**Background**

We run indoor courses and races for first-person-view (FPV) pilots and build our own fleet. Trainees hit walls, gates and each other all day. We need a palm-sized FPV quadcopter with ducted rotors, flown through its own camera. It must work with the batteries and video kits we already own.

**Goals**

- Fit a case pocket 140 × 140 × 65 mm, ready to fly with antennas fitted.
- Weigh at most 100 g with battery.
- Fly 0.07 h (just over 4 minutes) per charge at an average of 35 W.
- Lift at least 3.5 times its own weight at full throttle, in bursts of up to 10 s.
- Look 30 to 40° upwards when level, so that the pilot sees ahead in fast flight.
- Survive knocks of 20 N on the camera's protection from above, the side and the front, and 30 N on the guard rim.
- Hold the battery against 65 N in a nose-on crash, yet let it be changed by hand without tools.

**Constraints**

- 50 craft a year.
- Dry indoor halls.
- Battery: two-cell lithium polymer, 7.4 V, 0.45 Ah, 75 C, 26 g, 60 × 16 × 13 mm. Width and height vary by up to 1 mm. It has an XT30 power plug (30 A peak) and a three-pole XH balance plug.
- Video transmitter: 30 × 30 mm, M2 holes on a 25.5 mm square, 3.1 to 5 V, 1.3 A, with a 5.8 GHz stub antenna.
- Camera: 14 mm wide, lens 9.5 mm in diameter.
- Pilot's radio: 2.4 GHz.
- Our workshop has mills, lathes, a laser cutter, sheet-metal and welding benches, an electronics bench, and filament, resin and nylon powder printers for rigid plastics. Moulders, casters, circuit-board makers and model-aircraft suppliers are on call.

The designer's answer:

**What four minutes and a wall ask for**

1. **Flight loads are small; crashes size the plastic.** At the 100 g limit the craft weighs 0.98 N, so 3.5 times that is 3.4 N, or 0.86 N per rotor. The knocks are 20, 30 and 65 N. The average flight takes 35 W × 0.07 h = 2.45 Wh, and the given pack holds 7.4 V × 0.45 Ah = 3.33 Wh.

**Four rotors in a 140 mm square**

2. **Propellers of 51 mm.** Each 51.2 mm propeller turns in a ring of 54.5 mm bore and 59.5 mm outside, with about 1.6 mm at the tips. A 63.5 mm propeller with the same gap and wall needs a 71.8 mm ring, and two abreast make 144 mm: too wide. A 40 mm one fits easily but needs about 51.2/40 = 1.28 times the ideal hover power. With motors on a 95 mm diagonal, the guards measure 127 mm square.

3. **Motors hang under their pads, propellers below.** Thrust then presses each motor against its pad and each propeller hub against the motor bell, so the propellers are simply pressed on. With motors on top, thrust would pull the propellers off their shafts. The arched struts also cover the blades from above. Propellers are changed from below, with their blades turned to pass the battery's holder.

4. **Direct drive by 1202.5 outrunners, 11,000 KV.** At 1.2 N thrust the ideal power is 1.2^1.5/√(2 × 1.225 × 0.00206) = 18.5 W. The motor's peak of 7.1 mN·m at 50,000 rpm gives 37 W, so the propeller need only be 50% efficient. Two 1.5 × 4 mm ball bearings, 4.8 mm apart, carry the shaft. Hover needs 0.22 N a rotor, or about 1.3 mN·m against 3.3 mN·m lasting. Peak current is 8.7 A a motor, but the XT30 allows 30 A in all, so the firmware must read the total at the control board's shunt and throttle the motors back to hold it there. With all four at 7.1 A, thrust is about 1.2 × 7.1/8.7 = 0.98 N each.

**A rim that takes the wall**

5. **One frame in sintered PA12.** It joins four rings, twenty struts, four pads and four bridges. A flexible polyurethane would take harder crashes, but our printers take only rigid plastics. Filament printing would need supports under the arches and put weak layers across the struts. Mould tooling makes no sense for 50 a year.

6. **Five struts a ring, 3 mm wide, set 5.5 mm off centre.** Five struts and three blades never line up more than one pair at a time, and the offset makes a blade pass under a strut gradually. The pad is 4 mm thick.

7. **A PETG band bonded inside each ring's outer half.** It is 1.2 mm thick in a 2.5 mm wall. A crack in the PA12 must cross the glue before the rim parts, and the band lies between the crack and the blades. For 30 N on the rim, a straight beam built in at two struts 33.5 mm apart sees 30 × 33.5/8 ÷ 6.25 mm³ = 20 MPa. A free ring would see 0.318 × 30 × 28.5 ÷ 6.25 = 44 MPa. The truth lies between, against about 48 MPa for PA12. Both sums count band and wall as one piece.

**Boards in the gap between the rings**

8. **Stack turned 45°.** The 31 mm control board then has its edges 15.5 mm from the centre, about 1 mm inside the core's wall. Set square, its corners would point at the rings and push the guards about 8 mm wider.

9. **One control board for everything but video.** It is a six-layer FR4 board of our own with processor, gyro, receiver and four 12 A motor bridges. Only its outline and holes are drawn yet. Separate speed controllers would add a third level of about 4.8 mm and several grams. The 5 V rail is set to 4.8 V, to stay under the transmitter's limit. The board's heat at 30 A is estimated at 11 W, so it relies on the propellers' air and short bursts.

10. **A separate PETG core carries boards and battery.** It lines the cross-shaped gap and is bonded in from below. Another hole pattern then leaves the frame unchanged.

**Keeping the pack in, and letting it out**

11. **A cradle with a lip.** A strap would hold 65 N only by friction: at 0.4 on two faces it needs 81 N of clamping force. Here the pack slides in from the front and foam lifts its nose behind a 2.5 mm lip. With the load at its tip, the lip's root sees 65 × 2.5 ÷ (14.4 × 1.85²/6) = 20 MPa. Pressing the nose down and pushing through a window in the rear wall frees it.

12. **Ties go round the frame as well as the core.** Two cable ties pass over thin caps on the frame, so the battery hangs on the frame even if the core's bond fails.

**The camera's cage**

13. **A PA12 canopy clamps the lens at 35° up.** Its two roll bars rise about 1 mm above the lens rim. Bars 2 mm lower would leave the rim to meet a flat ceiling first. They are 3 mm thick. If their four legs share a 20 N side knock as 21.5 mm cantilevers, each sees 20 × 21.5/4 ÷ 2.65 mm³ = 41 MPa. Bars of 2.5 mm would see 70 MPa and break.

**Leads and antennas**

14. **Motor leads are soldered.** Plugs this small bear 1 to 2 A. Three 28 AWG leads from each motor run along one strut under tape. The battery leads are 18 AWG, and a clip keeps the pair on the pack's side away from the blades. Only the balance plug's middle pole is wired, through 100k, so it carries no motor current.

15. **The radio whip leans back from the rear cable tie.** It ends inside the guards' square and keeps the height to 57 mm.

**Making**

- Frame, canopy, cradle: nylon powder printing. The frame lies flat, so that all four motor seats lie in one layer; the canopy stands on its feet; the cradle lies flat, with layers along its rails. Holes must be open enough to clear of powder.
- Core: filament printing, flat, with screw sinks short enough to bridge.
- Bands: filament printing on edge, so that layers run along them.
- Control board: etched and reflowed, parts on both sides.
- Bought: motors, propellers, video kit, battery, plugs, capacitor, radio antenna, screws, nuts, grommets, foam, tape, ties.

**Assembly and service**

1. Bond core and bands into the frame with toughened epoxy.
2. Screw each motor up with two M2 × 5 screws at 0.03 N·m.
3. Push the stack screws up through the core.
4. Solder supply leads, the balance header's lead, capacitor and video harness to the control board, fit its grommets and lower it on.
5. Solder the motor leads and tape them to the struts.
6. Line the cradle with foam, key it to the core and tie it.
7. Fit the whip and plug it in while the control board lies open.
8. Add the video board.
9. Clamp the camera in the canopy, connect it, set the canopy on and run down three nuts. The canopy keeps the front nut from turning, so drive its screw from below.
10. Fit the video antenna and tie on the balance header.
11. Test the motors bare, then press on the propellers and slide in the battery.

Propellers pull off by hand. Four nuts free the canopy and, once unplugged, the video board. The control board also needs its motor, supply and balance leads unsoldered. A motor needs unsoldering.

**Check against the brief**

- Size: met, 127 × 127 × 57 mm in 140 × 140 × 65 mm.
- Mass: to be tested. The estimate is about 90 g, with little allowance for leads, solder and the control board's components. Add these up; past 100 g the frame must be lightened.
- Flight time: to be tested. 0.07 h at 35 W uses 74% of the pack.
- Thrust: to be tested. Four rotors at 0.98 N give about 4.4 times the weight.
- Ten-second bursts: to be tested, for board and motor heat. The 30 A limit depends on firmware still to be written.
- Camera angle: met, 35° within 30 to 40°.
- 20 N on the camera's protection: to be tested from above, the side and the front. The bars reach 55.3 mm and the lens rim 54.4 mm, so a flat ceiling touches the bars first when the craft is level or nose-down. More than about 5° nose-up, it still touches the rim first, so the bars must be raised. Work out, too, the weaker 3.4 × 2 mm straps under the front legs and the strength across layers.
- 30 N on the rim: to be tested. The ring may flex into the blades, and stiff PA12 will crack in the hardest crashes. A broken frame takes its bonded core with it. Work out the rim's flexing against the 1.6 mm tip gap; if it closes, thicken the wall.
- 65 N on the pack: to be tested. Rounded pack edges leave only about 0.5 mm of flat contact on the lip. If the pack slips off, deepen the lip, and the bay by as much.
- Tool-free battery change: to be tested. The nominal pack leaves 1.5 mm for the foam while its nose passes the lip, and one 14 mm high only 0.5 mm. If that jams, the bay must grow.
- Battery plugs and video interfaces: fits met, with XT30 and XH mates, a 17.4 mm bay for 17 mm packs, holes 25.5 mm apart and a 9.55 mm bore for the 9.5 mm lens. The 4.8 V rail is to be tested at 1.6 A, 1.3 A of it for video.
- 50 a year: met without tooling, at about one a week.
- Dry indoor halls: met; open boards need no sealing.
- 2.4 GHz radio: to be tested. The receiver must speak our transmitters' protocol.
- There is no fuse, because a blown one would drop the craft in flight. Disarming, radio failsafe or unplugging stops it.

design.py (build123d, millimetres) builds the pieces and their assembly, and ends with product, the parts list, where each made piece names the folder of its shop programs. Its other words: bodies: what moves as one, the first standing still; joins: how the copies of a body hold; joints: a tree, each at 0 in the pose drawn; flexible: thin and springy; cables: drawn only; order: each copy with the way it comes from, and how far; show: about six seconds of the product at work; in_place: wound, tied or threaded where it sits; yearly: how many are made in a year; spec: the ratings, loads, sizes and flows of such a product; drives: what moves each axis; balances: it walks, flies, swims or balances; tolerances: datums, sizes and fits that matter, by piece. Part 1 of 2:

FILE: design.py
"""Pixel micro ducted FPV quadcopter: a printed pusher frame, four inverted motors, a two-board stack and a camera canopy."""
import functools
import math

from build123d import *

# The nose points to -y. Heights count from the underside of the guard rings.

# ---- layout
WHEELBASE = 95
MOTOR_XY = WHEELBASE / 2 / math.sqrt(2)
STACK_PITCH = 25.5  # whoop board pattern, M2, turned so that a corner points forward
STACK_TURN = 45
STACK_R = STACK_PITCH / math.sqrt(2)
M2, M2_PITCH, M2_CLEAR = 2, 0.4, 2.4
PRINT_PLAY = 0.2

# ---- guard frame
RING_RI, RING_RO, RING_H, RING_CHAMFER = 27.25, 29.75, 6, 0.6
DOME_FLAT_R, DOME_SPRING = 7.5, 5  # the struts are what five windows leave of an elliptical dome
PAD_TOP, PAD_T = 19, 4
STRUTS, STRUT_W, STRUT_OFFSET = 5, 3, 5.5
STRUT_FOOT_R, STRUT_ROOT_R, STRUT_EDGE_R = 4, 1, 0.7
MOTOR_PCD, MOTOR_TURN = 9, 10  # 4 x M2 on 9 mm
PAD_RELIEF_D, PAD_SINK_D, PAD_SINK = 3.6, 3.9, 1  # the sinks are 0.4 wider than the screw heads, for the printer's tolerance
BRIDGE_IN, BRIDGE_OUT, BRIDGE_H, BRIDGE_SLOT_R, BRIDGE_BLEND_R, BRIDGE_EDGE_R = 41, 45.2, 5.4, 2.4, 7, 0.6
BAND_T, BAND_Z, BAND_H, BAND_ARC = 1.2, 1.1, 3.8, 206
BAR_Y, BAR_W, BAR_CAP_H = 25.5, 1.6, 1
GLUE_LINE = 0.1  # behind the bands

# ---- core
LINER_T, LINER_H, LINER_LEAD_IN = 1.2, 4.8, 0.3
RIB_T = 1  # the liner is this much thicker round the board stack
SEAT_D, SEAT_H, SEAT_BAR_L, SEAT_BAR_W, SEAT_BAR_H = 6.4, 3.6, 26, 3.6, 3
SEAT_SINK_D, SEAT_SINK = 4.2, 2  # the screw heads are sunk, clear of the battery

# ---- motor 1202.5, from its mounting face toward the propeller
MOTOR_H, BASE_T, BASE_ARM_W, TUBE_D, TUBE_H = 8.8, 2, 3.4, 5, 6.8
BELL_D, BELL_Z, BELL_H, BELL_WALL, SPOKES, SPOKE_W, BELL_HUB_D = 15.8, 3.3, 3.8, 0.6, 6, 1.5, 5.4
STATOR_D, STATOR_H, STATOR_Z, TEETH, TOOTH_W, SHOE_T, YOKE_D = 12, 2.5, 3.7, 9, 1.1, 0.5, 6.2
COIL_T, AIR_GAP, MAGNETS, MAGNET_ARC = 0.5, 0.2, 12, 26
SHAFT_D, SHAFT_OUT = 1.5, 4.8
BEARING_D, BEARING_H, BEARING_Z = 4, 1.2, (0.8, 5.6)  # 681X, 1.5 x 4 x 1.2
CLIP_D, CLIP_T, CLIP_GROOVE_D, SHIM_D, SHIM_T = 3, 0.3, 1.2, 2.4, 0.15
MOTOR_SCREW_L, BUTTON_D, BUTTON_H = 5, 3.5, 1.2

# ---- propeller 2023
PROP_D, PROP_PITCH, BLADES, HUB_D, HUB_H, HUB_LOBE_PITCH = 51.2, 58.4, 3, 4.6, 5, 5
PROP_GRIP = 0.01  # a push fit, as sold; thrust presses the hub against the bell
BLADE_MAX_ANGLE, BLADE_TOP = 31, 0.4
BLADE = [(1.4, 3.2, 1.2, 1.0), (4.5, 5.2, 2.0, 0.9), (8, 7.6, 2.8, 0.8), (12, 8.6, 3.2, 0.7), (16, 7.8, 3.1, 0.6), (20, 6.1, 2.7, 0.5), (23.5, 4.8, 2.1, 0.45), (PROP_D / 2, 3.2, 1.0, 0.4)]  # radius, chord, leading edge ahead of the radius, thickness

# ---- board stack
BOARD_T, BOARD_HOLE_D, GROMMET_D = 1, 3, 4.6
FC_SIZE, FC_EAR_R, FC_SLOT_W, FC_Z = 31, 3.2, 1.6, 4.8
VTX_SIZE, VTX_CORNER_R, VTX_Z = 30, 2.3, 9.6
FC_GROMMET_TOP, CANOPY_Z = 6.8, 11.8
STACK_SCREW_L, NUT_AF, NUT_H, NUT_COLLAR_H = 14, 4, 1.6, 0.6
MOTOR_PAD_R, MOTOR_PADS = 14.1, (-6.7, -3.7, -0.7)  # solder pads along each edge of the control board
SUPPLY_HOLES, SUPPLY_HOLE_D = ((3.6, -13.2), (7.6, -13.2)), 2.2  # plus, minus
CAP_HOLES, CAP_HOLE_D = ((13.6, 2.2), (13.6, 4.2)), 0.8  # plus, minus
VTX_PADS = [(-8.1 + 1.8 * k, 14.2) for k in range(4)]  # on top: 5 V, ground, two serial lines
CELL_PAD = (-14.2, -6.6)  # underneath: the cell tap
RX_SOCKET = (11.8, 7.7)  # U.FL
CAP_D, CAP_L, CAP_DROP, CAP_LEG_D = 5, 11, 3.7, 0.5

# ---- camera and canopy; the canopy's heights count from the underside of its feet
CAMERA_TILT, LENS_Y, LENS_Z = 35, -13.1, 18.4
LENS_D, LENS_HEAD, BARREL_D, CAMERA_BACK = 9.5, 6, 8, 9.9
LENS_PLAY, LENS_LEAD_IN = 0.05, 0.4  # in the collar's bore, which springs open if it is printed small, and at its rear mouth
CAMERA_W, CAMERA_H, CAMERA_T = 14, 11, 3
FOOT_D, FOOT_T, ARM_W, ARM_T, TONGUE_W = 5, 1.2, 3.4, 2, 4.2
FACE_DEPTH, FACE_R, FACE_T = 5.4, 17, 2
FACE_EDGE = [(4.8, 5.2), (5.9, 2.2), (7, -2), (8, -5.6), (9.3, -8.8), (10.7, -10.8)]  # across, and up from the lens
FACE_HEM = [(10, -11.9), (8, -11.9), (5.6, -11.7), (3.4, -11.3), (2.1, -12)]
FACE_WINDOW = [(5.6, -4.6), (4.9, -7.2), (1.5, -10.1)]
FACE_VENTS = [[(5.7, -8.4), (7.5, -8.4), (6.5, -6.1)], [(5.7, -10.2), (7.1, -9.5), (8.7, -10.3), (7.2, -10.9)]]
COLLAR_D, COLLAR_ROOT_D, COLLAR_FRONT, COLLAR_SLIT = 12.4, 13.6, 2.2, 1.3  # the slit closes the bore by 0.3
COLLAR_BACK = FACE_DEPTH + FACE_T + 0.4
LUG_T, LUG_DROP, LUG_D, LUG_DEPTH = 1.2, 7.9, 2.8, 3.7
LUG_THREAD_L = 3  # the far lug is longer, to hold the screw's thread in nylon
CLAMP_SCREW_D, CLAMP_SCREW_L, CLAMP_PILOT_D, CLAMP_CLEAR_D = 1.4, 6, 1.1, 1.6
RAIL_D, WEB_T = 3, 1.6
RAIL = [(14.2, -4.8, 0.9), (11, -9.1, 2.2), (8.9, -10.4, 5.8), (7, -8.5, 11.4), (5.6, -5.7, 15.6), (4.6, -3, 19.8), (3.9, 1.2, 21.5), (3.6, 5.4, 18), (3.1, 8.9, 11.8), (2.4, 11.8, 6), (1.8, 13.6, 1)]  # its top stands 1 above the lens rim
WEB = [(7.9, 13), (13.2, 1.6), (12, 3), (6.7, 7.3)]
STUB_AT, STUB_RISE, STUB_BORE, STUB_TUBE_D, STUB_TUBE_L = (0, 7.8, 11.8), 29, 2.9, 5.6, 3.8
STUB_PASSAGE = (3, 2.4, 0.3)  # width, height and corner radius of the way for the antenna's U.FL plug through the tube
STUB_D, STUB_ROOT_D, STUB_IN, STUB_OUT, STUB_SHOULDER_D, STUB_SHOULDER_L = 2.9, 3.4, 3.5, 17.5, 4.3, 2.6
FIN_T = 2

# ---- battery, cradle and ties
BATTERY_L, BATTERY_W, BATTERY_H, BATTERY_R, BATTERY_Y = 60, 16, 13, 2, 1
LOOP_L, LOOP_WALL, LOOP_ROOF, LOOP_Y = 7.5, 1.3, 2.2, 27.5
LOOP_IN, LOOP_OUT, LOOP_FLARE = 21, LOOP_Y + LOOP_L / 2, 0.7
CLIP_W, CLIP_H, CLIP_DROP, CLIP_MOUTH = 3.6, 5, 9.5, 1.8
TIE_W, TIE_T, TIE_HEAD, TIE_CHANNEL = 2.5, 0.9, (4.6, 4.2, 3.2), 1
FOAM_T, FOAM_FITTED, FOAM_SKIVE = 6, 4, 2.5
LIP_H, LIP_RAMP, END_PLAY, END_WINDOW = 2.5, 1.2, 0.4, (11, 10)
BAY_W, BAY_H, BAY_R, BAY_FLOOR_R = BATTERY_W + 1.4, BATTERY_H + FOAM_FITTED, BATTERY_R, 3.2  # takes packs from 15 x 12 to 17 x 14
GUIDE_IN, GUIDE_H = 5.4, 6.5  # two rails lead the pack from loop to loop, past the capacitor
KEY_W, KEY_L, KEY_H = 7.6, 4.8, 1.8  # keys that straddle the core's tie bars, between its walls
SHELF_T = 1.3  # under the balance header
CLIP_X = BAY_W / 2 + LOOP_WALL + CLIP_W / 2
LIFT = LOOP_ROOF + BAY_H + LOOP_WALL

# ---- leads, plugs and whip
LEAD_D, POWER_LEAD_D, SIGNAL_LEAD_D = 0.9, 2.3, 0.6  # 28, 18 and 30 AWG
SLEEVE_FROM, SLEEVE_ARC, SLEEVE_WALL = 36, 27, 0.5
XT30_W, XT30_H, XT30_L, XT30_NOSE, XT30_AT = 5.2, 10.2, 16, 4.5, (CLIP_X + 1.1, -18.5, -CLIP_DROP)
SUPPLY_TURNS = ((4.8, 150, 10.2), (7.2, 135, 13))  # plus, minus: radius, angle and last x of the turn that leads up beside the stack's seat
BALANCE_AT = (20.9, -22.5, -7.3)
XH_PITCH, XH_PLUG, XH_SHROUD, XH_BASE, XH_RIB_W, XH_PLAY = 2.5, (8.2, 7, 4), (9.9, 7, 5.75), 2.3, 0.8, 0.1  # JST XH, three poles: XHP-3 in B3B-XH-A
HEADER_BODY, BOOT_L = (7.4, 7, 2.6), 4
HEADER_TIE_Y = XH_BASE + HEADER_BODY[1] / 2
WHIP = [(0, 32.6, 10.6), (0, 36.2, 20.4), (0, 40.5, 26.8), (0, 47.6, 31.8), (0, 54.6, 35.5)]
WHIP_D, WHIP_TIP, TIE_TAIL, TIE_TAIL_W = 1.9, (0.5, 2.2), 7, 1.6

DOWN = (Align.CENTER, Align.CENTER, Align.MAX)
UP = (Align.CENTER, Align.CENTER, Align.MIN)


def polar(r, degrees):
    return r * math.cos(math.radians(degrees)), r * math.sin(math.radians(degrees))


def both_sides(points):
    """A half outline, given down its right side, closed by its mirror image."""
    return [*points, *[(-x, y) for x, y in reversed(points)]]


def creases(part, above):
    """The sharp edges of a part above a height."""
    sharp = []
    for edge in part.edges():
        middle = edge @ 0.5
        faces = [f for f in part.faces() if any(edge.is_same(e) for e in f.edges())] if middle.Z > above else []
        if len(faces) == 2 and faces[0].normal_at(middle).dot(faces[1].normal_at(middle)) < 0.9:
            sharp.append(edge)
    return sharp


# ================================================================ guard frame, core and bands
def strut_window():
    """The opening between the lead strut and its clockwise neighbour, rounded where they stand on the ring."""
    step, reach = math.radians(360 / STRUTS), 1.5 * RING_RO
    x = STRUT_OFFSET + STRUT_W / 2
    y = (x * math.cos(step) - (STRUT_OFFSET - STRUT_W / 2)) / math.sin(step)
    with BuildPart() as window:
        with BuildSketch(Plane.XY.offset(RING_H)):
            Polygon((x, y), (x + reach * math.sin(step), y + reach * math.cos(step)), (x, y + reach), align=None)
        extrude(amount=PAD_TOP)
        fillet(window.edges().group_by(Axis.Z)[0].sort_by_distance((x, y, RING_H))[:2], STRUT_FOOT_R)
        with BuildSketch() as plan:
            Polygon((x, y), (x + 2 * reach * math.sin(step), y + 2 * reach * math.cos(step)), (x, y + 2 * reach), align=None)
            fillet(plan.vertices().sort_by_distance((x, y, 0))[0], STRUT_ROOT_R)
        extrude(amount=2 * PAD_TOP, mode=Mode.INTERSECT)
    return window.part


@functools.cache
def dome():
    """The front left ring with its five arched struts and its motor pad."""
    window = strut_window()
    with BuildPart() as guard:
        with BuildSketch(Plane.XZ):
            with BuildLine():
                Polyline((DOME_FLAT_R, PAD_TOP), (0, PAD_TOP), (0, PAD_TOP - PAD_T), (DOME_FLAT_R, PAD_TOP - PAD_T))
                EllipticalCenterArc((DOME_FLAT_R, DOME_SPRING), RING_RI - DOME_FLAT_R, PAD_TOP - PAD_T - DOME_SPRING, start_angle=0, arc_size=90)
                Polyline((RING_RI, DOME_SPRING), (RING_RI, 0), (RING_RO - RING_CHAMFER, 0), (RING_RO, RING_CHAMFER), (RING_RO, DOME_SPRING))
                EllipticalCenterArc((DOME_FLAT_R, DOME_SPRING), RING_RO - DOME_FLAT_R, PAD_TOP - DOME_SPRING, start_angle=0, arc_size=90)
            make_face()
        revolve(axis=Axis.Z)
        with PolarLocations(0, STRUTS):
            add(window, mode=Mode.SUBTRACT)
        fillet(creases(guard.part, RING_H - 0.01), STRUT_EDGE_R)
        with Locations((0, 0, PAD_TOP)):
            Hole(PAD_RELIEF_D / 2)
            with PolarLocations(MOTOR_PCD / 2, 4, MOTOR_TURN):
                CounterBoreHole(M2_CLEAR / 2, PAD_SINK_D / 2, PAD_SINK)
    return guard.part


def band(facing, play=0.0):
    """The stiff strip with round ends that lines a ring's outer half, or with play its groove."""
    inner, outer, half, middle = RING_RI - play, RING_RI + BAND_T + (GLUE_LINE if play else 0), BAND_H / 2 + play, BAND_Z + BAND_H / 2
    ends = (facing - BAND_ARC / 2, facing + BAND_ARC / 2)
    with BuildPart() as strip:
        with BuildSketch(Plane.XZ.rotated((0, 0, ends[0]))):
            Polygon((RING_RI - 2, middle - half), (RING_RO, middle - half), (RING_RO, middle + half), (RING_RI - 2, middle + half), align=None)
        revolve(axis=Axis.Z, revolution_arc=BAND_ARC)
        for end in ends:
            with BuildSketch(Plane((*polar(RING_RI - 1, end), middle), z_dir=(*polar(1, end), 0))):
                RectangleRounded(2 * half, 2 * half, half - 0.2)
            extrude(amount=RING_RO - RING_RI)
        with BuildSketch():
            Circle(outer)
            Circle(inner, mode=Mode.SUBTRACT)
        extrude(amount=RING_H, mode=Mode.INTERSECT)
    return strip.part


def well(grow):
    """The cross-shaped opening between the four rings and their bridges, grown by a wall."""
    with BuildSketch() as plan:
        Rectangle(2 * (BRIDGE_IN + grow), 2 * (BRIDGE_IN + grow))
        with GridLocations(2 * MOTOR_XY, 2 * MOTOR_XY, 2, 2):
            Circle(RING_RO - grow, mode=Mode.SUBTRACT)
        fillet(plan.vertices().filter_by(lambda v: max(abs(v.X), abs(v.Y)) > BRIDGE_IN - 1), BRIDGE_SLOT_R + grow)
    return plan.sketch


def bridge():
    """The tie between the two front rings; its blends sink a little into them."""
    skin, anchor = RING_RO - 0.15, RING_RI + BAND_T + 0.3
    with BuildPart() as tie:
        with BuildSketch() as plan:
            with Locations((0, -(BRIDGE_IN + BRIDGE_OUT) / 2)):
                Rectangle(MOTOR_XY, BRIDGE_OUT - BRIDGE_IN)
            with Locations((-MOTOR_XY, -MOTOR_XY), (MOTOR_XY, -MOTOR_XY)):
                Circle(skin)
            fillet(plan.vertices().filter_by(lambda v: abs(v.Y + BRIDGE_OUT) < 0.01), BRIDGE_BLEND_R)
            fillet(plan.vertices().filter_by(lambda v: abs(v.Y + BRIDGE_IN) < 0.01), BRIDGE_SLOT_R)
        extrude(amount=BRIDGE_H)
        fillet(tie.edges().group_by(Axis.Z)[-1], BRIDGE_EDGE_R)
        chamfer(tie.edges().group_by(Axis.Z)[0], RING_CHAMFER)
        with BuildSketch():
            with Locations((0, -BRIDGE_OUT)):
                Rectangle(MOTOR_XY, 2 * (BRIDGE_OUT - MOTOR_XY - 2))
            with Locations((-MOTOR_XY, -MOTOR_XY), (MOTOR_XY, -MOTOR_XY)):
                Circle(anchor, mode=Mode.SUBTRACT)
        extrude(amount=RING_H, mode=Mode.INTERSECT)
    return tie.part


def make_guard_frame():
    guard, groove, tie, rebate = dome(), band(225, PRINT_PLAY), bridge(), well(LINER_T)
    with BuildPart() as frame:
        with Locations((-MOTOR_XY, -MOTOR_XY)):
            add(guard)
            add(groove, mode=Mode.SUBTRACT)
        mirror(about=Plane.YZ)
        mirror(about=Plane.XZ)
        with PolarLocations(0, 4):
            add(tie)
        with BuildSketch(Plane.XY.offset(LINER_H)):  # caps on the core's two tie bars
            with GridLocations(0, 2 * BAR_Y, 1, 2):
                Rectangle(2 * (MOTOR_XY - RING_RI) + 1, BAR_W)
        extrude(amount=BAR_CAP_H)
        extrude(rebate, amount=LINER_H, mode=Mode.SUBTRACT)
    return frame.part


def make_core():
    outside, middle, inside = (well(wall - PRINT_PLAY) for wall in (LINER_T, LINER_T / 2, 0))
    rib = well(-PRINT_PLAY - RIB_T)
    with BuildPart() as core:
        with BuildSketch():
            add(outside)
            add(inside, mode=Mode.SUBTRACT)
        extrude(amount=LINER_H)
        chamfer(core.faces().sort_by(Axis.Z)[-1].outer_wire().edges(), LINER_LEAD_IN)
        with BuildSketch():
            add(middle)
            add(rib, mode=Mode.SUBTRACT)
            Rectangle(2 * STACK_R, 2 * BAR_Y, mode=Mode.INTERSECT)
        extrude(amount=LINER_H)
        with BuildSketch():  # tie bars for the battery cradle
            with GridLocations(0, 2 * BAR_Y, 1, 2):
                Rectangle(2 * (MOTOR_XY - RING_RI), BAR_W)
            add(middle, mode=Mode.INTERSECT)
        extrude(amount=LINER_H)
        with BuildSketch():  # bars that carry the board stack
            with PolarLocations(STACK_R, 4):
                Rectangle(SEAT_BAR_W, SEAT_BAR_L)
            add(middle, mode=Mode.INTERSECT)
        extrude(amount=SEAT_BAR_H)
        with PolarLocations(STACK_R, 4):
            Cylinder(SEAT_D / 2, SEAT_H, align=UP)
            Cylinder(M2_CLEAR / 2, SEAT_H, align=UP, mode=Mode.SUBTRACT)
            Cylinder(SEAT_SINK_D / 2, SEAT_SINK, align=UP, mode=Mode.SUBTRACT)
    return core.part


def make_guard_band():
    return band(180)


# ================================================================ canopy and battery cradle
LENS_AXIS = Vector(0, *polar(1, 180 - CAMERA_TILT))
LENS_PLANE = Plane((0, LENS_Y, LENS_Z), x_dir=(1, 0, 0), z_dir=LENS_AXIS)
STUB_PLANE = Plane(STUB_AT, x_dir=(1, 0, 0), z_dir=(0, *polar(1, STUB_RISE)))
CLAMP_PLANE = Plane(LENS_PLANE.from_local_coords((COLLAR_SLIT / 2 + LUG_T, -LUG_DROP, -LUG_DEPTH)), x_dir=(0, 1, 0), z_dir=(1, 0, 0))
CLAMP_SPAN = LUG_T + COLLAR_SLIT + LUG_THREAD_L
NUT_FLAT = NUT_AF / 2 + 0.15 - STACK_R


def canopy_face():
    """The curved shield under the lens."""
    with BuildPart() as shield:
        with BuildSketch(LENS_PLANE):
            with BuildLine():
                Line((0, FACE_EDGE[0][1]), FACE_EDGE[0])
                Spline(*FACE_EDGE)
                RadiusArc(FACE_EDGE[-1], FACE_HEM[0], 0.8)
                Spline(*FACE_HEM)
                Line(FACE_HEM[-1], (0, FACE_HEM[-1][1]))
                mirror(about=Plane.YZ)
            make_face()
        extrude(amount=-FACE_R)
        with BuildSketch(Plane(LENS_PLANE.from_local_coords((0, 0, -FACE_DEPTH - FACE_R)), x_dir=(1, 0, 0), z_dir=LENS_PLANE.y_dir)):
            Circle(FACE_R)
            Circle(FACE_R - FACE_T, mode=Mode.SUBTRACT)
        extrude(amount=FACE_R, both=True, mode=Mode.INTERSECT)
    return shield.part


def canopy_rail():
    """The right roll bar: from the side strap up the shield's edge, over the camera and down to the rear foot, with a pierced web behind."""
    with BuildPart() as rail:
        with BuildLine():
            path = Spline(*RAIL)
        with BuildSketch(Plane(path @ 0, z_dir=path % 0)):
            Circle(RAIL_D / 2)
        sweep()
        Box(4 * STACK_R, 4 * STACK_R, RAIL_D, align=DOWN, mode=Mode.SUBTRACT)
        along = Vector(*RAIL[-1][:2]) - Vector(*RAIL[-3][:2])
        with BuildSketch(Plane((RAIL[-3][0] - RAIL[-3][1] * along.X / along.Y - 0.1, 0, 0), x_dir=along, z_dir=along.cross(Vector(0, 0, 1)))) as web:
            Polygon(*[(y * along.length / along.Y, z) for y, z in reversed(WEB)], align=None)
            fillet(web.vertices().sort_by(Axis.X)[0], 0.8)
            with Locations((9.1, 7.9)):
                SlotOverall(2.4, 1.3, rotation=-50, mode=Mode.SUBTRACT)
        extrude(amount=WEB_T / 2, both=True)
    return rail.part


def canopy_arm():
    """The flat strap from the right foot to the roll bar."""
    with BuildPart() as arm:
        with BuildSketch():
            SlotCenterPoint(((STACK_R + RAIL[0][0] - 1.2) / 2, (RAIL[0][1] - 1.6) / 2), (STACK_R, 0), ARM_W)
        extrude(amount=ARM_T)
        fillet(arm.edges().group_by(Axis.Z)[-1], 0.6)
    return arm.part


def make_canopy():
    shield, rail, arm = canopy_face(), canopy_rail(), canopy_arm()
    bore = (LENS_D + LENS_PLAY) / 2
    with BuildPart() as collar:
        with BuildSketch(LENS_PLANE.offset(-COLLAR_FRONT)):
            Circle(COLLAR_D / 2)
        with BuildSketch(LENS_PLANE.offset(-COLLAR_BACK)):
            Circle(COLLAR_ROOT_D / 2)
        loft()
        fillet(collar.faces().filter_by(GeomType.PLANE).edges(), 0.7)
        with BuildSketch(CLAMP_PLANE):  # the two lugs that the clamp screw draws together
            with Locations(polar(1, 90 - CAMERA_TILT)):
                SlotCenterToCenter(2, LUG_D, rotation=90 - CAMERA_TILT)
        extrude(amount=-CLAMP_SPAN)
        with Locations(LENS_PLANE):
            Box(COLLAR_SLIT, 2 * LUG_DROP, 2 * FACE_R, align=(Align.CENTER, Align.MAX, Align.CENTER), mode=Mode.SUBTRACT)
    with BuildPart() as canopy:
        add(rail)
        add(arm)
        mirror(about=Plane.YZ)
        add(shield)
        with BuildSketch(LENS_PLANE) as windows:
            Polygon(*reversed(both_sides(FACE_WINDOW)), align=None)
            for vent in FACE_VENTS:
                Polygon(*vent, align=None)
                Polygon(*[(-x, y) for x, y in reversed(vent)], align=None)
            fillet(windows.vertices(), 0.35)
        extrude(amount=-CAMERA_BACK - CAMERA_T, mode=Mode.SUBTRACT)
        add(collar.part)
        with BuildSketch():
            with PolarLocations(STACK_R, 4):
                Circle(FOOT_D / 2)
            with Locations((0, 1.8 - STACK_R), (0, STACK_R - 3)):
                Rectangle(TONGUE_W, FOOT_D - 0.2)
            with Locations((0, STACK_R + 3.2)):
                Rectangle(FIN_T, 3.4)
        extrude(amount=FOOT_T)
        with BuildSketch():  # heel that ties the roll bars to the rear foot
            with Locations((0, STACK_R - 3.2)):
                RectangleRounded(TONGUE_W + 0.8, 3.2, 0.8)
        extrude(amount=ARM_T)
        with BuildSketch(Plane.YZ):  # tongue from the front foot to the shield; its face keeps the nut from turning
            Polygon((NUT_FLAT, 0), (-13.83, 0), (-13.83, 5.6), (-14.9, 6.6), (-15.55, 5.7), (NUT_FLAT, FOOT_T + NUT_H + 0.4), align=None)
        extrude(amount=TONGUE_W / 2 - 0.05, both=True)
        with BuildSketch(Plane.YZ):  # pierced tail fin, a tie point for an antenna
            with Locations((25.2, 1.6)):
                SlotOverall(7.4, 3.6, rotation=12)
            with Locations((24, 1.5), (26.8, 2)):
                Circle(0.65, mode=Mode.SUBTRACT)
            Rectangle(4 * STACK_R, 2 * LENS_Z, align=(Align.MIN, Align.MIN), mode=Mode.INTERSECT)
        extrude(amount=FIN_T / 2, both=True)
        with Locations(STUB_PLANE):
            Cylinder(STUB_TUBE_D / 2, STUB_TUBE_L, align=UP)
            Cylinder(STUB_BORE / 2, 3 * STUB_TUBE_L, mode=Mode.SUBTRACT)
        with BuildSketch(STUB_PLANE):
            RectangleRounded(*STUB_PASSAGE)
        extrude(amount=1.5 * STUB_TUBE_L, both=True, mode=Mode.SUBTRACT)
        with Locations(LENS_PLANE):
            Cylinder(bore, CAMERA_BACK, align=DOWN, mode=Mode.SUBTRACT)
        with BuildSketch(LENS_PLANE.offset(LENS_LEAD_IN - COLLAR_BACK)):
            Circle(bore - 0.02)
        extrude(amount=-1.5 * LENS_LEAD_IN, taper=-45, mode=Mode.SUBTRACT)
        with Locations(CLAMP_PLANE):
            Cylinder(CLAMP_CLEAR_D / 2, LUG_T + COLLAR_SLIT / 2, align=DOWN, mode=Mode.SUBTRACT)
            Cylinder(CLAMP_PILOT_D / 2, CLAMP_SPAN, align=DOWN, mode=Mode.SUBTRACT)
        with Locations((STACK_R, 0, FOOT_T), (0, STACK_R, FOOT_T), (-STACK_R, 0, FOOT_T)):  # seats for the nuts
            Cylinder(FOOT_D / 2 + 0.2, ARM_T, align=UP, mode=Mode.SUBTRACT)
        with PolarLocations(STACK_R, 4):
            Cylinder(M2_CLEAR / 2, FOOT_T, align=UP, mode=Mode.SUBTRACT)
    return canopy.part


def across(y):
    """The plane across the craft at y, with x and z as its axes; it faces forward."""
    return Plane.XZ.offset(-y)


def bay(grow):
    """The section of the battery's bay, grown by a wall."""
    with BuildSketch() as section:
        with Locations((0, -LOOP_ROOF - BAY_H / 2)):
            Rectangle(BAY_W + 2 * grow, BAY_H + 2 * grow)
        fillet(section.vertices().group_by(Axis.Y)[0], BAY_FLOOR_R + grow)
        fillet(section.vertices().group_by(Axis.Y)[-1], BAY_R + grow)
    return section.sketch


def make_battery_cradle():
    """Two loops joined by guide rails; z = 0 bears on the core. The pack is pushed in from the front, under the lip, and comes out when its nose is pressed down."""
    side, room, mouth = BAY_W / 2 + LOOP_WALL, bay(0), bay(LOOP_FLARE)
    nose, tail = BATTERY_Y - BATTERY_L / 2 - END_PLAY, BATTERY_Y + BATTERY_L / 2 + END_PLAY
    x, y, z = BALANCE_AT
    shelf = z - XH_SHROUD[2] / 2 - PRINT_PLAY
    with BuildPart() as cradle:
        with BuildSketch(across(tail + LOOP_WALL)) as outline:
            Rectangle(2 * side, LIFT, align=(Align.CENTER, Align.MAX))
            fillet(outline.vertices().group_by(Axis.Y)[0], BAY_FLOOR_R + LOOP_WALL)
            fillet(outline.vertices().group_by(Axis.Y)[-1], BAY_R + LOOP_WALL)
        extrude(amount=tail + LOOP_WALL + LOOP_OUT)
        with BuildSketch(across(tail)):
            add(room)
        extrude(amount=tail + LOOP_OUT, mode=Mode.SUBTRACT)
        with BuildSketch(Plane.YZ):  # open between the loops, but for the rails
            with Locations((0, -GUIDE_H)):
                RectangleRounded(2 * LOOP_IN, 2 * LIFT, 2, align=(Align.CENTER, Align.MAX))
        extrude(amount=side, both=True, mode=Mode.SUBTRACT)
        with BuildSketch():
            RectangleRounded(2 * GUIDE_IN, 2 * LOOP_IN, 2)
        extrude(amount=-LOOP_ROOF, mode=Mode.SUBTRACT)
        for end in (-LOOP_OUT, LOOP_IN):  # both mouths flare toward the oncoming pack
            with BuildSketch(across(end)):
                add(mouth)
            with BuildSketch(across(end + 2 * LOOP_FLARE)):
                add(room)
            flare = loft(mode=Mode.PRIVATE)
            add(split(flare, Plane.XY.offset(-GUIDE_H - 2), keep=Keep.BOTTOM, mode=Mode.PRIVATE), mode=Mode.SUBTRACT)
        with BuildSketch(Plane.YZ):  # the lip that takes the pack's thrust in a nose-on crash
            Polygon((-LOOP_OUT, 1 - LOOP_ROOF), (-LOOP_OUT, LIP_RAMP - LOOP_ROOF - LIP_H), (LIP_RAMP - LOOP_OUT, -LOOP_ROOF - LIP_H), (nose, -LOOP_ROOF - LIP_H), (nose, 1 - LOOP_ROOF), align=None)
        extrude(amount=BAY_W / 2 + 0.1, both=True)
        with BuildSketch(across(tail)):  # a finger pushes the pack out through the end wall
            with Locations((0, -LOOP_ROOF - BAY_H / 2)):
                RectangleRounded(*END_WINDOW, 3)
        extrude(amount=-LOOP_WALL, mode=Mode.SUBTRACT)
        with BuildSketch():
            with GridLocations(0, 2 * BAR_Y, 1, 2):
                RectangleRounded(KEY_W, KEY_L, 0.5)
                Rectangle(KEY_W, BAR_W + 2 * PRINT_PLAY, mode=Mode.SUBTRACT)
                Rectangle(TIE_W + 0.5, KEY_L, mode=Mode.SUBTRACT)
        extrude(amount=KEY_H)
        chamfer(cradle.edges().group_by(Axis.Z)[-1], 0.3)
        with BuildSketch(Plane.YZ):  # channels that sink the cable ties clear of the pack
            Rectangle(2 * (tail + LOOP_WALL), BAY_H / 2, align=(Align.CENTER, Align.MAX))
            with GridLocations(2 * LOOP_Y, 0, 2, 1):
                Rectangle(LOOP_L, LOOP_ROOF - TIE_CHANNEL, align=(Align.CENTER, Align.MAX), mode=Mode.SUBTRACT)
        extrude(amount=(TIE_W + 0.5) / 2, both=True, mode=Mode.SUBTRACT)
        with BuildSketch(Plane.YZ.rotated((0, 0, STACK_TURN))):  # room for the capacitor
            with Locations(((CAP_HOLES[0][1] + CAP_HOLES[1][1]) / 2, FC_Z - CAP_DROP)):
                Circle(CAP_D / 2 + PRINT_PLAY)
        extrude(amount=CAP_HOLES[0][0] + 1, mode=Mode.SUBTRACT)
        with BuildSketch(across(LOOP_L - LOOP_OUT)):  # the clip holds the battery leads away from the propeller
            with Locations((CLIP_X, -CLIP_DROP)):
                RectangleRounded(CLIP_W + 2 * LOOP_WALL - 0.2, CLIP_H + 2 * LOOP_WALL - 0.2, 2)
                RectangleRounded(CLIP_W, CLIP_H, 1, mode=Mode.SUBTRACT)
            with Locations((side + CLIP_MOUTH / 2 + 0.6, -CLIP_DROP - CLIP_H / 2)):
                Rectangle(CLIP_MOUTH, CLIP_H, mode=Mode.SUBTRACT)
            with Locations((side - 0.3, -CLIP_DROP)):
                Rectangle(LOOP_WALL, 2 * CLIP_H, align=(Align.MAX, Align.CENTER), mode=Mode.SUBTRACT)
        extrude(amount=LOOP_L)
        with BuildSketch(Plane.XY.offset(shelf)):  # the shelf holds the balance header 5 under the blades
            root, half, end = side + CLIP_W + 0.2, HEADER_BODY[0] / 2, y + XH_BASE + HEADER_BODY[1] - PRINT_PLAY
            Polygon((root, LOOP_L - LOOP_OUT), (root, 1.5 - LOOP_OUT), (x + half, y - 3), (x + half, end), (x - half, end), (x - half, y), align=None)
        extrude(amount=-SHELF_T)
        with Locations((x, y + HEADER_TIE_Y, shelf)):  # its seat keys the header between shroud and boot
            Box(HEADER_BODY[0], HEADER_BODY[1] - 2 * PRINT_PLAY, z - HEADER_BODY[2] / 2 - shelf, align=UP)
    return cradle.part


# ================================================================ control board
def make_control_board():
    with BuildPart() as board:
        with BuildSketch():
            RectangleRounded(FC_SIZE, FC_SIZE, FC_EAR_R)
            with GridLocations(STACK_PITCH, STACK_PITCH, 2, 2):
                Circle(FC_EAR_R)
                Circle(BOARD_HOLE_D / 2, mode=Mode.SUBTRACT)
            with PolarLocations(STACK_R + FC_EAR_R, 4, STACK_TURN):  # the grommets are pinched in through the open corners
                Rectangle(2 * FC_EAR_R, FC_SLOT_W, mode=Mode.SUBTRACT)
            with Locations(*SUPPLY_HOLES):
                Circle(SUPPLY_HOLE_D / 2, mode=Mode.SUBTRACT)
            with Locations(*CAP_HOLES):
                Circle(CAP_HOLE_D / 2, mode=Mode.SUBTRACT)
        extrude(amount=BOARD_T)
    return board.part


# ================================================================ bought: motor
def make_motor_base():
    with BuildPart() as base:
        with BuildSketch() as cross:
            for turn in (0, 90):
                SlotCenterToCenter(MOTOR_PCD, BASE_ARM_W, rotation=turn)
            fillet(cross.vertices().sort_by_distance((0, 0, 0))[:4], 2)
        extrude(amount=BASE_T)
        Cylinder(TUBE_D / 2, TUBE_H, align=UP)
        Hole(BEARING_D / 2 - 0.4)
        Cylinder(BEARING_D / 2, BEARING_Z[0] + BEARING_H, align=UP, mode=Mode.SUBTRACT)
        with Locations((0, 0, BEARING_Z[1])):
            Cylinder(BEARING_D / 2, BEARING_H, align=UP, mode=Mode.SUBTRACT)
        with PolarLocations(MOTOR_PCD / 2, 4):
            Hole(M2 / 2)
    return base.part


def make_motor_stator():
    with BuildPart() as stator:
        with BuildSketch(Plane.XY.offset(STATOR_Z)):
            Circle(STATOR_D / 2)
            Circle(STATOR_D / 2 - SHOE_T, mode=Mode.SUBTRACT)
            with PolarLocations(STATOR_D / 2, TEETH, 180 / TEETH):
                Rectangle(4 * SHOE_T, 0.9, mode=Mode.SUBTRACT)
            with PolarLocations((STATOR_D - SHOE_T) / 4, TEETH):
                Rectangle((STATOR_D - SHOE_T) / 2, TOOTH_W)
            Circle(YOKE_D / 2)
            Circle(TUBE_D / 2, mode=Mode.SUBTRACT)
        extrude(amount=STATOR_H)
    return stator.part


def make_motor_windings():
    root, tip = YOKE_D / 2 + 0.05, STATOR_D / 2 - SHOE_T - 0.2
    with BuildPart() as coil:
        with BuildSketch(Plane.YZ.offset(root)):
            with Locations((0, STATOR_Z + STATOR_H / 2)):
                RectangleRounded(TOOTH_W + 2 * COIL_T, STATOR_H + 3 * COIL_T, 1.5 * COIL_T)
                Rectangle(TOOTH_W, STATOR_H, mode=Mode.SUBTRACT)
        extrude(amount=tip - root)
    with BuildPart() as windings:
        with PolarLocations(0, TEETH):
            add(coil.part)
        with BuildSketch(Plane.XY.offset(STATOR_Z - COIL_T - 0.1)):  # the wires that link the coils
            Circle(root + 0.4)
            Circle(root - 0.3, mode=Mode.SUBTRACT)
        extrude(amount=COIL_T)
    return windings.part


def make_motor_bearing():
    with BuildPart() as bearing:
        Cylinder(BEARING_D / 2, BEARING_H, align=UP)
        Hole(SHAFT_D / 2 + 0.015)
        with BuildSketch(Plane.XY, Plane.XY.offset(BEARING_H - 0.1)):  # shields between the rings
            Circle(BEARING_D / 2 - 0.35)
            Circle(SHAFT_D / 2 + 0.35, mode=Mode.SUBTRACT)
        extrude(amount=0.1, mode=Mode.SUBTRACT)
    return bearing.part


def make_motor_bell():
    rim, bore, top = BELL_D / 2, BELL_D / 2 - BELL_WALL, BELL_Z + BELL_H
    with BuildPart() as bell:
        with BuildSketch(Plane.XZ):
            Polygon((bore, BELL_Z), (rim - 0.15, BELL_Z), (rim, BELL_Z + 0.15), (rim, top), (rim - 0.7, top + 0.7), (BELL_HUB_D / 2, MOTOR_H - 0.3), (BELL_HUB_D / 2, MOTOR_H), (SHAFT_D / 2, MOTOR_H),
                    (SHAFT_D / 2, TUBE_H + 0.05), (SHIM_D / 2 - 0.1, TUBE_H + 0.05), (SHIM_D / 2 + 0.3, top + 0.4), (bore - 0.8, top + 0.2), (bore, top - 0.3), align=None)
        revolve(axis=Axis.Z)
        with BuildSketch(Plane.XY.offset(top - 0.3)) as vents:
            Circle(bore - 0.9)
            Circle(BELL_HUB_D / 2 + 0.4, mode=Mode.SUBTRACT)
            with PolarLocations(rim / 2, SPOKES):
                Rectangle(rim, SPOKE_W, mode=Mode.SUBTRACT)
            fillet(vents.vertices(), 0.5)
        extrude(amount=MOTOR_H, mode=Mode.SUBTRACT)
    return bell.part


def make_motor_magnets():
    inner, outer = STATOR_D / 2 + AIR_GAP, BELL_D / 2 - BELL_WALL
    with BuildPart() as magnets:
        with BuildSketch(Plane.XY.offset(BELL_Z + 0.2)):
            Circle(outer)
            Circle(inner, mode=Mode.SUBTRACT)
            with PolarLocations(inner, MAGNETS):  # the gaps between the magnets; their glue line is left
                Rectangle(2 * (outer - inner - 0.15), inner * math.radians(360 / MAGNETS - MAGNET_ARC), mode=Mode.SUBTRACT)
        extrude(amount=STATOR_H + 0.4)
    return magnets.part


CLIP_Z = BEARING_Z[0] - 0.05 - SHIM_T - CLIP_T


def make_motor_shaft():
    with BuildPart() as shaft:
        Cylinder(SHAFT_D / 2, MOTOR_H + SHAFT_OUT, align=UP)
        chamfer(shaft.edges().filter_by(GeomType.CIRCLE), 0.15)
        with BuildSketch(Plane.XY.offset(CLIP_Z)):
            Circle(SHAFT_D)
            Circle(CLIP_GROOVE_D / 2, mode=Mode.SUBTRACT)
        extrude(amount=CLIP_T, mode=Mode.SUBTRACT)
    return shaft.part


def make_motor_clip():
    with BuildPart() as clip:
        with BuildSketch(Plane.XY.offset(CLIP_Z)):
            Circle(CLIP_D / 2)
            Circle(CLIP_GROOVE_D / 2, mode=Mode.SUBTRACT)
            Rectangle(CLIP_D, CLIP_GROOVE_D - 0.2, align=(Align.MIN, Align.CENTER), mode=Mode.SUBTRACT)
        extrude(amount=CLIP_T)
    return clip.part


def make_motor_shim():
    with BuildPart() as shim:
        with BuildSketch(Plane.XY.offset(CLIP_Z + CLIP_T)):
            Circle(SHIM_D / 2 - 0.1)
            Circle(SHAFT_D / 2, mode=Mode.SUBTRACT)
        extrude(amount=SHIM_T)
    return shim.part


# ================================================================ bought: propellers
def propeller(hand):
    """Hub top at z = 0, thrust toward +z; hand is 1 for anticlockwise and -1 for clockwise, seen from above."""
    with BuildPart() as blade:
        for radius, chord, lead, thick in BLADE:
            angle = min(math.degrees(math.atan(PROP_PITCH / (2 * math.pi * radius))), BLADE_MAX_ANGLE)
            nose = Vector(radius, hand * lead, -BLADE_TOP - 0.3 - radius / 25)
            with BuildSketch(Plane(nose, x_dir=(0, -hand * math.cos(math.radians(angle)), -math.sin(math.radians(angle))), z_dir=(-hand, 0, 0))):
                with BuildLine():
                    Spline((chord, 0.08), (0.65 * chord, 0.75 * thick), (0.25 * chord, 0.9 * thick), (0, 0.08))
                    Line((0, 0.08), (0, -0.08))
                    Spline((0, -0.08), (0.25 * chord, -0.1 * thick), (0.65 * chord, 0), (chord, -0.08))
                    Line((chord, -0.08), (chord, 0.08))
                make_face()
        loft()
    with BuildPart() as prop:
        Cylinder(HUB_D / 2, HUB_H, align=DOWN)
        fillet(prop.edges().sort_by(Axis.Z)[0], 0.5)
        with BuildSketch():  # lobes for the two optional screws
            SlotCenterToCenter(HUB_LOBE_PITCH, 2.8, rotation=90)
        extrude(amount=1.4 - HUB_H)
        with PolarLocations(0, BLADES):
            add(blade.part)
        Hole((SHAFT_D - PROP_GRIP) / 2)
        with GridLocations(0, HUB_LOBE_PITCH, 1, 2):
            Hole(0.8)
    return prop.part


def make_ccw_propeller():
    return propeller(1)


def make_cw_propeller():
    return propeller(-1)


# ================================================================ bought: video kit
VTX_CAMERA_SOCKET, VTX_SOCKET, VTX_COAX = (1.5, -11.6), (-1.5, 12), (13, 5.6)  # the U.FL socket is open from above, beside the roll bar


def make_video_board():
    with BuildPart() as board:
        with BuildSketch():
            RectangleRounded(VTX_SIZE, VTX_SIZE, VTX_CORNER_R)
            with GridLocations(STACK_PITCH, STACK_PITCH, 2, 2):
                Circle(BOARD_HOLE_D / 2, mode=Mode.SUBTRACT)
        extrude(amount=BOARD_T)
        with Locations((-4.5, -1, BOARD_T)):  # video processor
            Box(11, 11, 0.9, align=UP)
        with Locations((0, 0, 0)):  # memory and amplifier
            with GridLocations(10, 0, 2, 1):
                Box(8, 12, 0.8, align=DOWN)
        with Locations((*VTX_SOCKET, BOARD_T)):
            Box(7, 3.6, 2, align=UP)
        with Locations((*VTX_CAMERA_SOCKET, BOARD_T)):
            Box(8, 2.2, 0.8, align=UP)
    return board.part


def make_video_board_shield():
    with BuildPart() as can:
        with BuildSketch(Plane.XY.offset(BOARD_T)):
            with Locations((7.6, -2.2)):
                RectangleRounded(10.5, 10.5, 0.8)
        extrude(amount=1.1)
        chamfer(can.edges().group_by(Axis.Z)[-1], 0.25)
    return can.part


def make_video_board_parts():
    """The rows of small bright parts and the pins of the two sockets."""
    with BuildPart() as parts:
        with BuildSketch(Plane.XY.offset(BOARD_T)):
            with Locations((-12.8, -6.6), (-12.8, 7)):
                Rectangle(1.5, 2.8)
            with Locations((-13.6, 0.2), (-12, 0.2)):
                with GridLocations(0, 1.3, 1, 7):
                    Rectangle(1, 0.5)
            with Locations((-10.6, -1)):
                with GridLocations(0, 0.9, 1, 14):
                    Rectangle(0.6, 0.3)
            with Locations((-6.8, -11), (-6.2, 7.2)):
                with GridLocations(1.5, 1.3, 3, 3):
                    Rectangle(1, 0.5)
            with Locations((VTX_SOCKET[0], VTX_SOCKET[1] - 2.4)):
                with GridLocations(1, 0, 6, 1):
                    Rectangle(0.4, 0.9)
            with Locations((VTX_CAMERA_SOCKET[0], VTX_CAMERA_SOCKET[1] - 1.7)):
                with GridLocations(0.7, 0, 11, 1):
                    Rectangle(0.3, 0.7)
            with Locations(VTX_COAX):
                Circle(1)
        extrude(amount=0.5)
    return parts.part


def make_video_antenna_plug():
    """U.FL, pressed straight down on its socket; the lead leaves along -x."""
    with BuildPart() as plug:
        Cylinder(1.3, 2, align=UP)
        fillet(plug.edges().sort_by(Axis.Z)[-1], 0.3)
        with Locations((-1.8, 0, 1.3)):
            Cylinder(0.6, 2.4, rotation=(0, 90, 0))
        Cylinder(1, 0.5, align=UP, mode=Mode.SUBTRACT)
    return plug.part


def make_camera():
    """Lens face at z = 0, looking along +z."""
    with BuildPart() as camera:
        with BuildSketch(Plane.XZ):
            Polygon((0, -0.5), (0, -CAMERA_BACK), (BARREL_D / 2, -CAMERA_BACK), (BARREL_D / 2, -LENS_HEAD - 0.6), (LENS_D / 2, -LENS_HEAD), (LENS_D / 2, -0.4), (LENS_D / 2 - 0.4, 0),
                    (LENS_D / 2 - 0.9, 0), (LENS_D / 2 - 1, -0.5), align=None)
        revolve(axis=Axis.Z)
        with BuildSketch(Plane.XY.offset(-CAMERA_BACK)):
            RectangleRounded(CAMERA_W, CAMERA_H, 0.6)
        extrude(amount=-CAMERA_T)
    return camera.part


def make_camera_glass():
    rim = LENS_D / 2 - 1
    with BuildPart() as glass:
        with BuildSketch(Plane.XZ):
            with BuildLine():
                Polyline((0, 0.1), (0, -0.5), (rim, -0.5), (rim, -0.35), (rim / 2, -0.3))
                TangentArc((0, 0.1), (rim / 2, -0.3), tangent=(1, 0))
            make_face()
        revolve(axis=Axis.Z)
    return glass.part


def make_video_antenna():
    with BuildPart() as stub:
        with BuildSketch(Plane.XY.offset(-STUB_IN)):
            Circle(STUB_D / 2)
        extrude(amount=STUB_IN + STUB_OUT)
        fillet(stub.faces().sort_by(Axis.Z)[-1].edges(), 0.4)
        Cylinder(STUB_ROOT_D / 2, STUB_TUBE_L, align=UP)  # the rubber root that the canopy's tube squeezes
        with Locations((0, 0, STUB_TUBE_L)):  # the shoulder of its sleeve bears on the canopy
            Cylinder(STUB_SHOULDER_D / 2, STUB_SHOULDER_L, align=UP)
        chamfer(stub.edges().filter_by(GeomType.CIRCLE).group_by(SortBy.RADIUS)[-1].sort_by(Axis.Z)[-1], 0.6)
    return stub.part


# ================================================================ bought: battery, plugs, ties and small parts
def make_battery():
    with BuildPart() as pack:
        Box(BATTERY_W, BATTERY_L, BATTERY_H, align=DOWN)
        fillet(pack.edges(), BATTERY_R)
    return pack.part


def make_loop_lining():
    """A foam pad for a loop's floor, its front edge skived; it is drawn a little into the battery, which squeezes it by a third."""
    length, top = LOOP_OUT - LOOP_IN - 2 * LOOP_FLARE, FOAM_FITTED + 0.3
    with BuildPart() as lining:
        with BuildSketch(Plane.YZ):
            Polygon((0, 0), (length, 0), (length, top), (FOAM_SKIVE, top), (0, 1), align=None)
        extrude(amount=BAY_W / 2 - BAY_FLOOR_R, both=True)
    return lining.part


def xt30(start, length):
    with BuildPart() as plug:
        with BuildSketch(Plane.XZ.offset(-start)) as section:
            Rectangle(XT30_W, XT30_H)
            chamfer(section.vertices().group_by(Axis.Y)[0], 1.4)  # the key
        extrude(amount=-length)
    return plug.part


def make_battery_plug():
    body = xt30(0, 6)
    with BuildPart() as plug:
        add(body)
        with Locations((0, 6 + XT30_NOSE / 2, 0)):
            Box(XT30_W - 1.4, XT30_NOSE, XT30_H - 2.4)
    return plug.part


def make_power_plug():
    body = xt30(6, XT30_L - 6)
    with BuildPart() as plug:
        add(body)
        with Locations((0, 6 + XT30_NOSE / 2, 0)):
            Box(XT30_W - 1.4, XT30_NOSE, XT30_H - 2.4, mode=Mode.SUBTRACT)
    return plug.part


def make_balance_plug():
    """JST XHP-3; its nose is at y = 0, and two ribs on its upper side key it."""
    _, length, height = XH_PLUG
    with BuildPart() as plug:
        Box(*XH_PLUG, align=(Align.CENTER, Align.MAX, Align.CENTER))
        with Locations((0, 0.4 - length, 0.3)):
            Box(9.6, 0.8, 4.6)
        with Locations((0, -length / 2, height / 2 + 0.3)):
            with GridLocations(2 * XH_PITCH, 0, 2, 1):
                Box(XH_RIB_W, 5, 0.8)
        with GridLocations(XH_PITCH, 0, 3, 1):
            Box(0.6, 8, 0.6, mode=Mode.SUBTRACT)
    return plug.part


def make_balance_header():
    """JST B3B-XH-A: the shroud takes the plug in one place, and its two slots take the ribs one way up."""
    width, length, height = XH_PLUG
    with BuildPart() as header:
        with Locations((0, XH_BASE, 0)):
            Box(*XH_SHROUD, align=(Align.CENTER, Align.MAX, Align.CENTER))
        Box(width + 2 * XH_PLAY, length, height + 2 * XH_PLAY, align=(Align.CENTER, Align.MAX, Align.CENTER), mode=Mode.SUBTRACT)
        with GridLocations(2 * XH_PITCH, 0, 2, 1):
            Box(XH_RIB_W + 4 * XH_PLAY, length, height, align=(Align.CENTER, Align.MAX, Align.MIN), mode=Mode.SUBTRACT)
        with GridLocations(XH_PITCH, 0, 3, 1):
            Box(0.64, 3.8, 0.64, align=(Align.CENTER, Align.MAX, Align.CENTER))
    return header.part


def make_balance_header_body():
    """Covers the pins' tails; only the middle one has a lead."""
    _, length, height = HEADER_BODY
    with BuildPart() as body:
        with Locations((0, HEADER_TIE_Y, 0)):
            Box(*HEADER_BODY)
        with Locations((0, HEADER_TIE_Y, height / 2)):
            with GridLocations(XH_PITCH, 0, 2, 1):
                Box(0.25, length, 0.3, mode=Mode.SUBTRACT)
    return body.part


def make_balance_boot():
    start = XH_BASE + HEADER_BODY[1]
    with BuildPart() as boot:
        with BuildSketch(across(start)):
            RectangleRounded(8.2, 3.6, 1)
        with BuildSketch(across(start + BOOT_L)):
            RectangleRounded(6, 2.8, 1)
        loft()
    return boot.part


def make_header_cable_tie():
    """Drawn tight round the balance header and its shelf, with its head underneath"""
    width, _, height = HEADER_BODY
    under = XH_SHROUD[2] / 2 + PRINT_PLAY + SHELF_T
    with BuildPart() as tie:
        with BuildSketch(across(HEADER_TIE_Y)):
            with Locations((0, (height / 2 - under) / 2)):
                RectangleRounded(width + 2 * TIE_T, height / 2 + under + 2 * TIE_T, TIE_T)
                Rectangle(width, height / 2 + under, mode=Mode.SUBTRACT)
        extrude(amount=TIE_W / 2, both=True)
        with BuildSketch(Plane.XY.offset(-under)):
            with Locations((0, HEADER_TIE_Y)):
                RectangleRounded(TIE_HEAD[1], TIE_HEAD[0], 0.6)
        extrude(amount=-TIE_HEAD[2])
    return tie.part

def make_capacitor():
    """Lies under the control board, in whose frame it is drawn; its legs bend up into their holes."""
    (x, y0), (_, y1) = CAP_HOLES
    with BuildPart() as can:
        with BuildSketch(Plane.YZ.offset(x - 1.5)):
            with Locations(((y0 + y1) / 2, -CAP_DROP)):
                Circle(CAP_D / 2)
        extrude(amount=-CAP_L)
        fillet(can.edges().filter_by(GeomType.CIRCLE), 0.4)
        for y in (y0, y1):
            with BuildLine() as leg:
                FilletPolyline((x - 1.6, y, -CAP_DROP), (x, y, -CAP_DROP), (x, y, BOARD_T + 0.3), radius=0.8)
            with BuildSketch(Plane(leg.line @ 0, z_dir=leg.line % 0)):
                Circle(CAP_LEG_D / 2)
            sweep()
    return can.part


def grommet(below, above):
    """Its neck stands on z = 0."""
    with BuildPart() as ring:
        with Locations((0, 0, -below)):
            Cylinder(GROMMET_D / 2, below, align=UP)
        with Locations((0, 0, BOARD_T)):
            Cylinder(GROMMET_D / 2, above, align=UP)
        fillet(ring.edges().filter_by(GeomType.CIRCLE), 0.3)
        Cylinder(BOARD_HOLE_D / 2, BOARD_T, align=UP)
        Hole(M2 / 2 + 0.02)
    return ring.part


def make_control_board_grommet():
    return grommet(FC_Z - SEAT_H, FC_GROMMET_TOP - FC_Z - BOARD_T)


def make_video_board_grommet():
    return grommet(VTX_Z - FC_GROMMET_TOP, CANOPY_Z - VTX_Z - BOARD_T)


def make_motor_screw():
    with BuildPart() as screw:
        with BuildSketch(Plane.XZ):
            with BuildLine():
                Polyline((0.9, BUTTON_H), (0, BUTTON_H), (0, -MOTOR_SCREW_L), (M2 / 2 - 0.2, -MOTOR_SCREW_L), (M2 / 2, 0.2 - MOTOR_SCREW_L), (M2 / 2, 0), (BUTTON_D / 2, 0), (BUTTON_D / 2, 0.3))
                RadiusArc((BUTTON_D / 2, 0.3), (0.9, BUTTON_H), -1.8)
            make_face()
        revolve(axis=Axis.Z)
        with BuildSketch(Plane.XY.offset(BUTTON_H)):
            RegularPolygon(0.65, 6, major_radius=False)
        extrude(amount=-0.8, mode=Mode.SUBTRACT)
    return screw.part


def make_stack_screw():
    with BuildPart() as screw:
        Cylinder(M2 / 2, STACK_SCREW_L, align=DOWN)
        chamfer(screw.edges().sort_by(Axis.Z)[0], 0.24)
        Cylinder(1.9, 2, align=UP)
        chamfer(screw.edges().sort_by(Axis.Z)[-1], 0.15)
        with BuildSketch(Plane.XY.offset(2)):
            RegularPolygon(0.75, 6, major_radius=False)
        extrude(amount=-1.1, mode=Mode.SUBTRACT)
    return screw.part


def make_stack_nut():
    with BuildPart() as nut:
        with BuildSketch():
            RegularPolygon(NUT_AF / 2, 6, major_radius=False)
        extrude(amount=NUT_H)
        with BuildSketch(Plane.XZ):
            Polygon((M2 / 2, 0), (NUT_AF / 2, 0), (NUT_AF / 2 + 0.4, 0.25), (NUT_AF / 2 + 0.4, NUT_H - 0.25), (NUT_AF / 2, NUT_H), (M2 / 2, NUT_H), align=None)
        revolve(axis=Axis.Z, mode=Mode.INTERSECT)
        with BuildSketch(Plane.XZ):  # the collar over the nylon insert
            Polygon((M2 / 2, NUT_H), (NUT_AF / 2 - 0.1, NUT_H), (NUT_AF / 2 - 0.4, NUT_H + NUT_COLLAR_H), (M2 / 2, NUT_H + NUT_COLLAR_H), align=None)
        revolve(axis=Axis.Z)
    return nut.part


def make_clamp_screw():
    with BuildPart() as screw:
        Cylinder(CLAMP_SCREW_D / 2, CLAMP_SCREW_L, align=DOWN)
        chamfer(screw.edges().sort_by(Axis.Z)[0], 0.3)
        Cylinder(1.4, 0.8, align=UP)
        fillet(screw.edges().sort_by(Axis.Z)[-1], 0.4)
        with Locations((0, 0, 0.8)):
            for turn in (0, 90):
                Box(1.5, 0.35, 1, rotation=(0, 0, turn), mode=Mode.SUBTRACT)
    return screw.part


TIE_ROOF = TIE_CHANNEL - LOOP_ROOF
TIE_CORNERS = [(BAR_Y + BAR_W / 2, LINER_H + BAR_CAP_H), (BAR_Y - BAR_W / 2, LINER_H + BAR_CAP_H), (LOOP_Y - LOOP_L / 2, 0), (LOOP_Y - LOOP_L / 2, TIE_ROOF), (LOOP_Y + LOOP_L / 2, TIE_ROOF), (LOOP_Y + LOOP_L / 2, 0)]
TIE_RUN = Vector(0, *TIE_CORNERS[0]) - Vector(0, *TIE_CORNERS[-1])
TIE_HEAD_PLANE = Plane(Vector(0, *TIE_CORNERS[0]) - TIE_RUN * 0.3, x_dir=(1, 0, 0), z_dir=Vector(1, 0, 0).cross(-TIE_RUN))


def cable_tie(tail):
    """Drawn tight round the rear tie bar and the roof of the cradle's loop."""
    with BuildPart() as tie:
        with BuildSketch(Plane.YZ):
            Polygon(*TIE_CORNERS, align=None)
            offset(amount=TIE_T)
            Polygon(*TIE_CORNERS, align=None, mode=Mode.SUBTRACT)
        extrude(amount=TIE_W / 2, both=True)
        with BuildSketch(TIE_HEAD_PLANE):
            RectangleRounded(*TIE_HEAD[:2], 0.6)
        extrude(amount=TIE_HEAD[2])
        with BuildSketch(TIE_HEAD_PLANE.offset(TIE_HEAD[2])):
            Rectangle(TIE_W + 0.5, TIE_T + 1.2)
        extrude(amount=-0.6, mode=Mode.SUBTRACT)
        with BuildSketch(TIE_HEAD_PLANE.offset(TIE_HEAD[2] - 0.6)):
            Rectangle(TIE_TAIL_W if tail > 1 else TIE_W, TIE_T)
        extrude(amount=tail)
    return tie.part


def make_front_cable_tie():
    return cable_tie(0.6)


def make_rear_cable_tie():
    return cable_tie(TIE_TAIL)  # its tail is left on as the whip's mast


def make_receiver_antenna():
    """A wire whip in heat-shrink sleeve, shrunk onto the rear tie's tail."""
    foot = TIE_HEAD_PLANE.offset(TIE_HEAD[2])
    knee = foot.offset(TIE_TAIL - 0.2)
    with BuildPart() as whip:
        with BuildLine():
            path = Spline(knee.origin, *WHIP[1:], tangents=(knee.z_dir, Vector(WHIP[-1]) - Vector(WHIP[-2])))
        with BuildSketch(knee):
            Circle(WHIP_D / 2)
        sweep()
        with Locations(foot):
            Cylinder(WHIP_D / 2 + 0.3, TIE_TAIL + 0.2, align=UP)
            Box(TIE_TAIL_W - 0.2, TIE_T - 0.2, TIE_TAIL - 0.6, align=UP, mode=Mode.SUBTRACT)
        with Locations(Plane(path @ 1, z_dir=path % 1)):
            Cone(WHIP_D / 2, WHIP_D / 4, 1, align=UP)
            Cylinder(WHIP_TIP[0] / 2, WHIP_TIP[1], align=UP)  # the wire's bare end
    return whip.part


def on_strut(angle, across=0.0, above=0.0):
    """A point over the lead strut's back, by the dome's angle up from the ring."""
    a, b, t = RING_RO - DOME_FLAT_R, PAD_TOP - DOME_SPRING, math.radians(angle)
    normal = Vector(b * math.cos(t), a * math.sin(t)).normalized()
    r, x = DOME_FLAT_R + a * math.cos(t) + above * normal.X, STRUT_OFFSET + across
    return Vector(x, math.sqrt(r * r - x * x), DOME_SPRING + b * math.sin(t) + above * normal.Y)


def lead_sleeve(flip):
    """Tape wound round the lead strut and the three motor leads on its back."""
    guard = dome()
    depth, lift = 3.3, LEAD_D + 0.5

    def station(angle):
        along = (on_strut(angle + 1) - on_strut(angle - 1)).normalized()
        return Plane(on_strut(angle), x_dir=(1, 0, 0), z_dir=along)

    stations = [station(SLEEVE_FROM + SLEEVE_ARC * k / 3) for k in range(4)]
    with BuildPart() as sleeve:
        for plane in stations:
            with BuildSketch(plane):
                with Locations((0, (lift - depth) / 2)):
                    RectangleRounded(STRUT_W + 2 * SLEEVE_WALL + 0.8, depth + lift + 2 * SLEEVE_WALL + 0.4, 1.6)
        loft()
        for plane in stations:
            with BuildSketch(plane):
                with Locations((0, (lift - depth) / 2 + 0.2)):
                    RectangleRounded(STRUT_W + 0.6, depth + lift - 0.2, 0.5)
        loft(mode=Mode.SUBTRACT)
        add(guard, mode=Mode.SUBTRACT)
        if flip:
            mirror(about=Plane.YZ, mode=Mode.REPLACE)
    return sleeve.part


def make_left_lead_sleeve():
    return lead_sleeve(False)


def make_right_lead_sleeve():
    return lead_sleeve(True)


# ================================================================ places
CRAFT = Location((0, 0, LIFT))
# name: side x, side y, spin seen from above (1 anticlockwise), angle of the first blade
ROTORS = {"front left": (-1, -1, -1, 167), "front right": (1, -1, 1, 310), "rear right": (1, 1, -1, 355), "rear left": (-1, 1, 1, 270)}
FC_PLACE = CRAFT * Location((0, 0, FC_Z), STACK_TURN)
VTX_PLACE = CRAFT * Location((0, 0, VTX_Z), STACK_TURN)
CANOPY_PLACE = CRAFT * Location((0, 0, CANOPY_Z))
STACK = [CRAFT * Location(polar(STACK_R, 90 * k)) for k in range(4)]
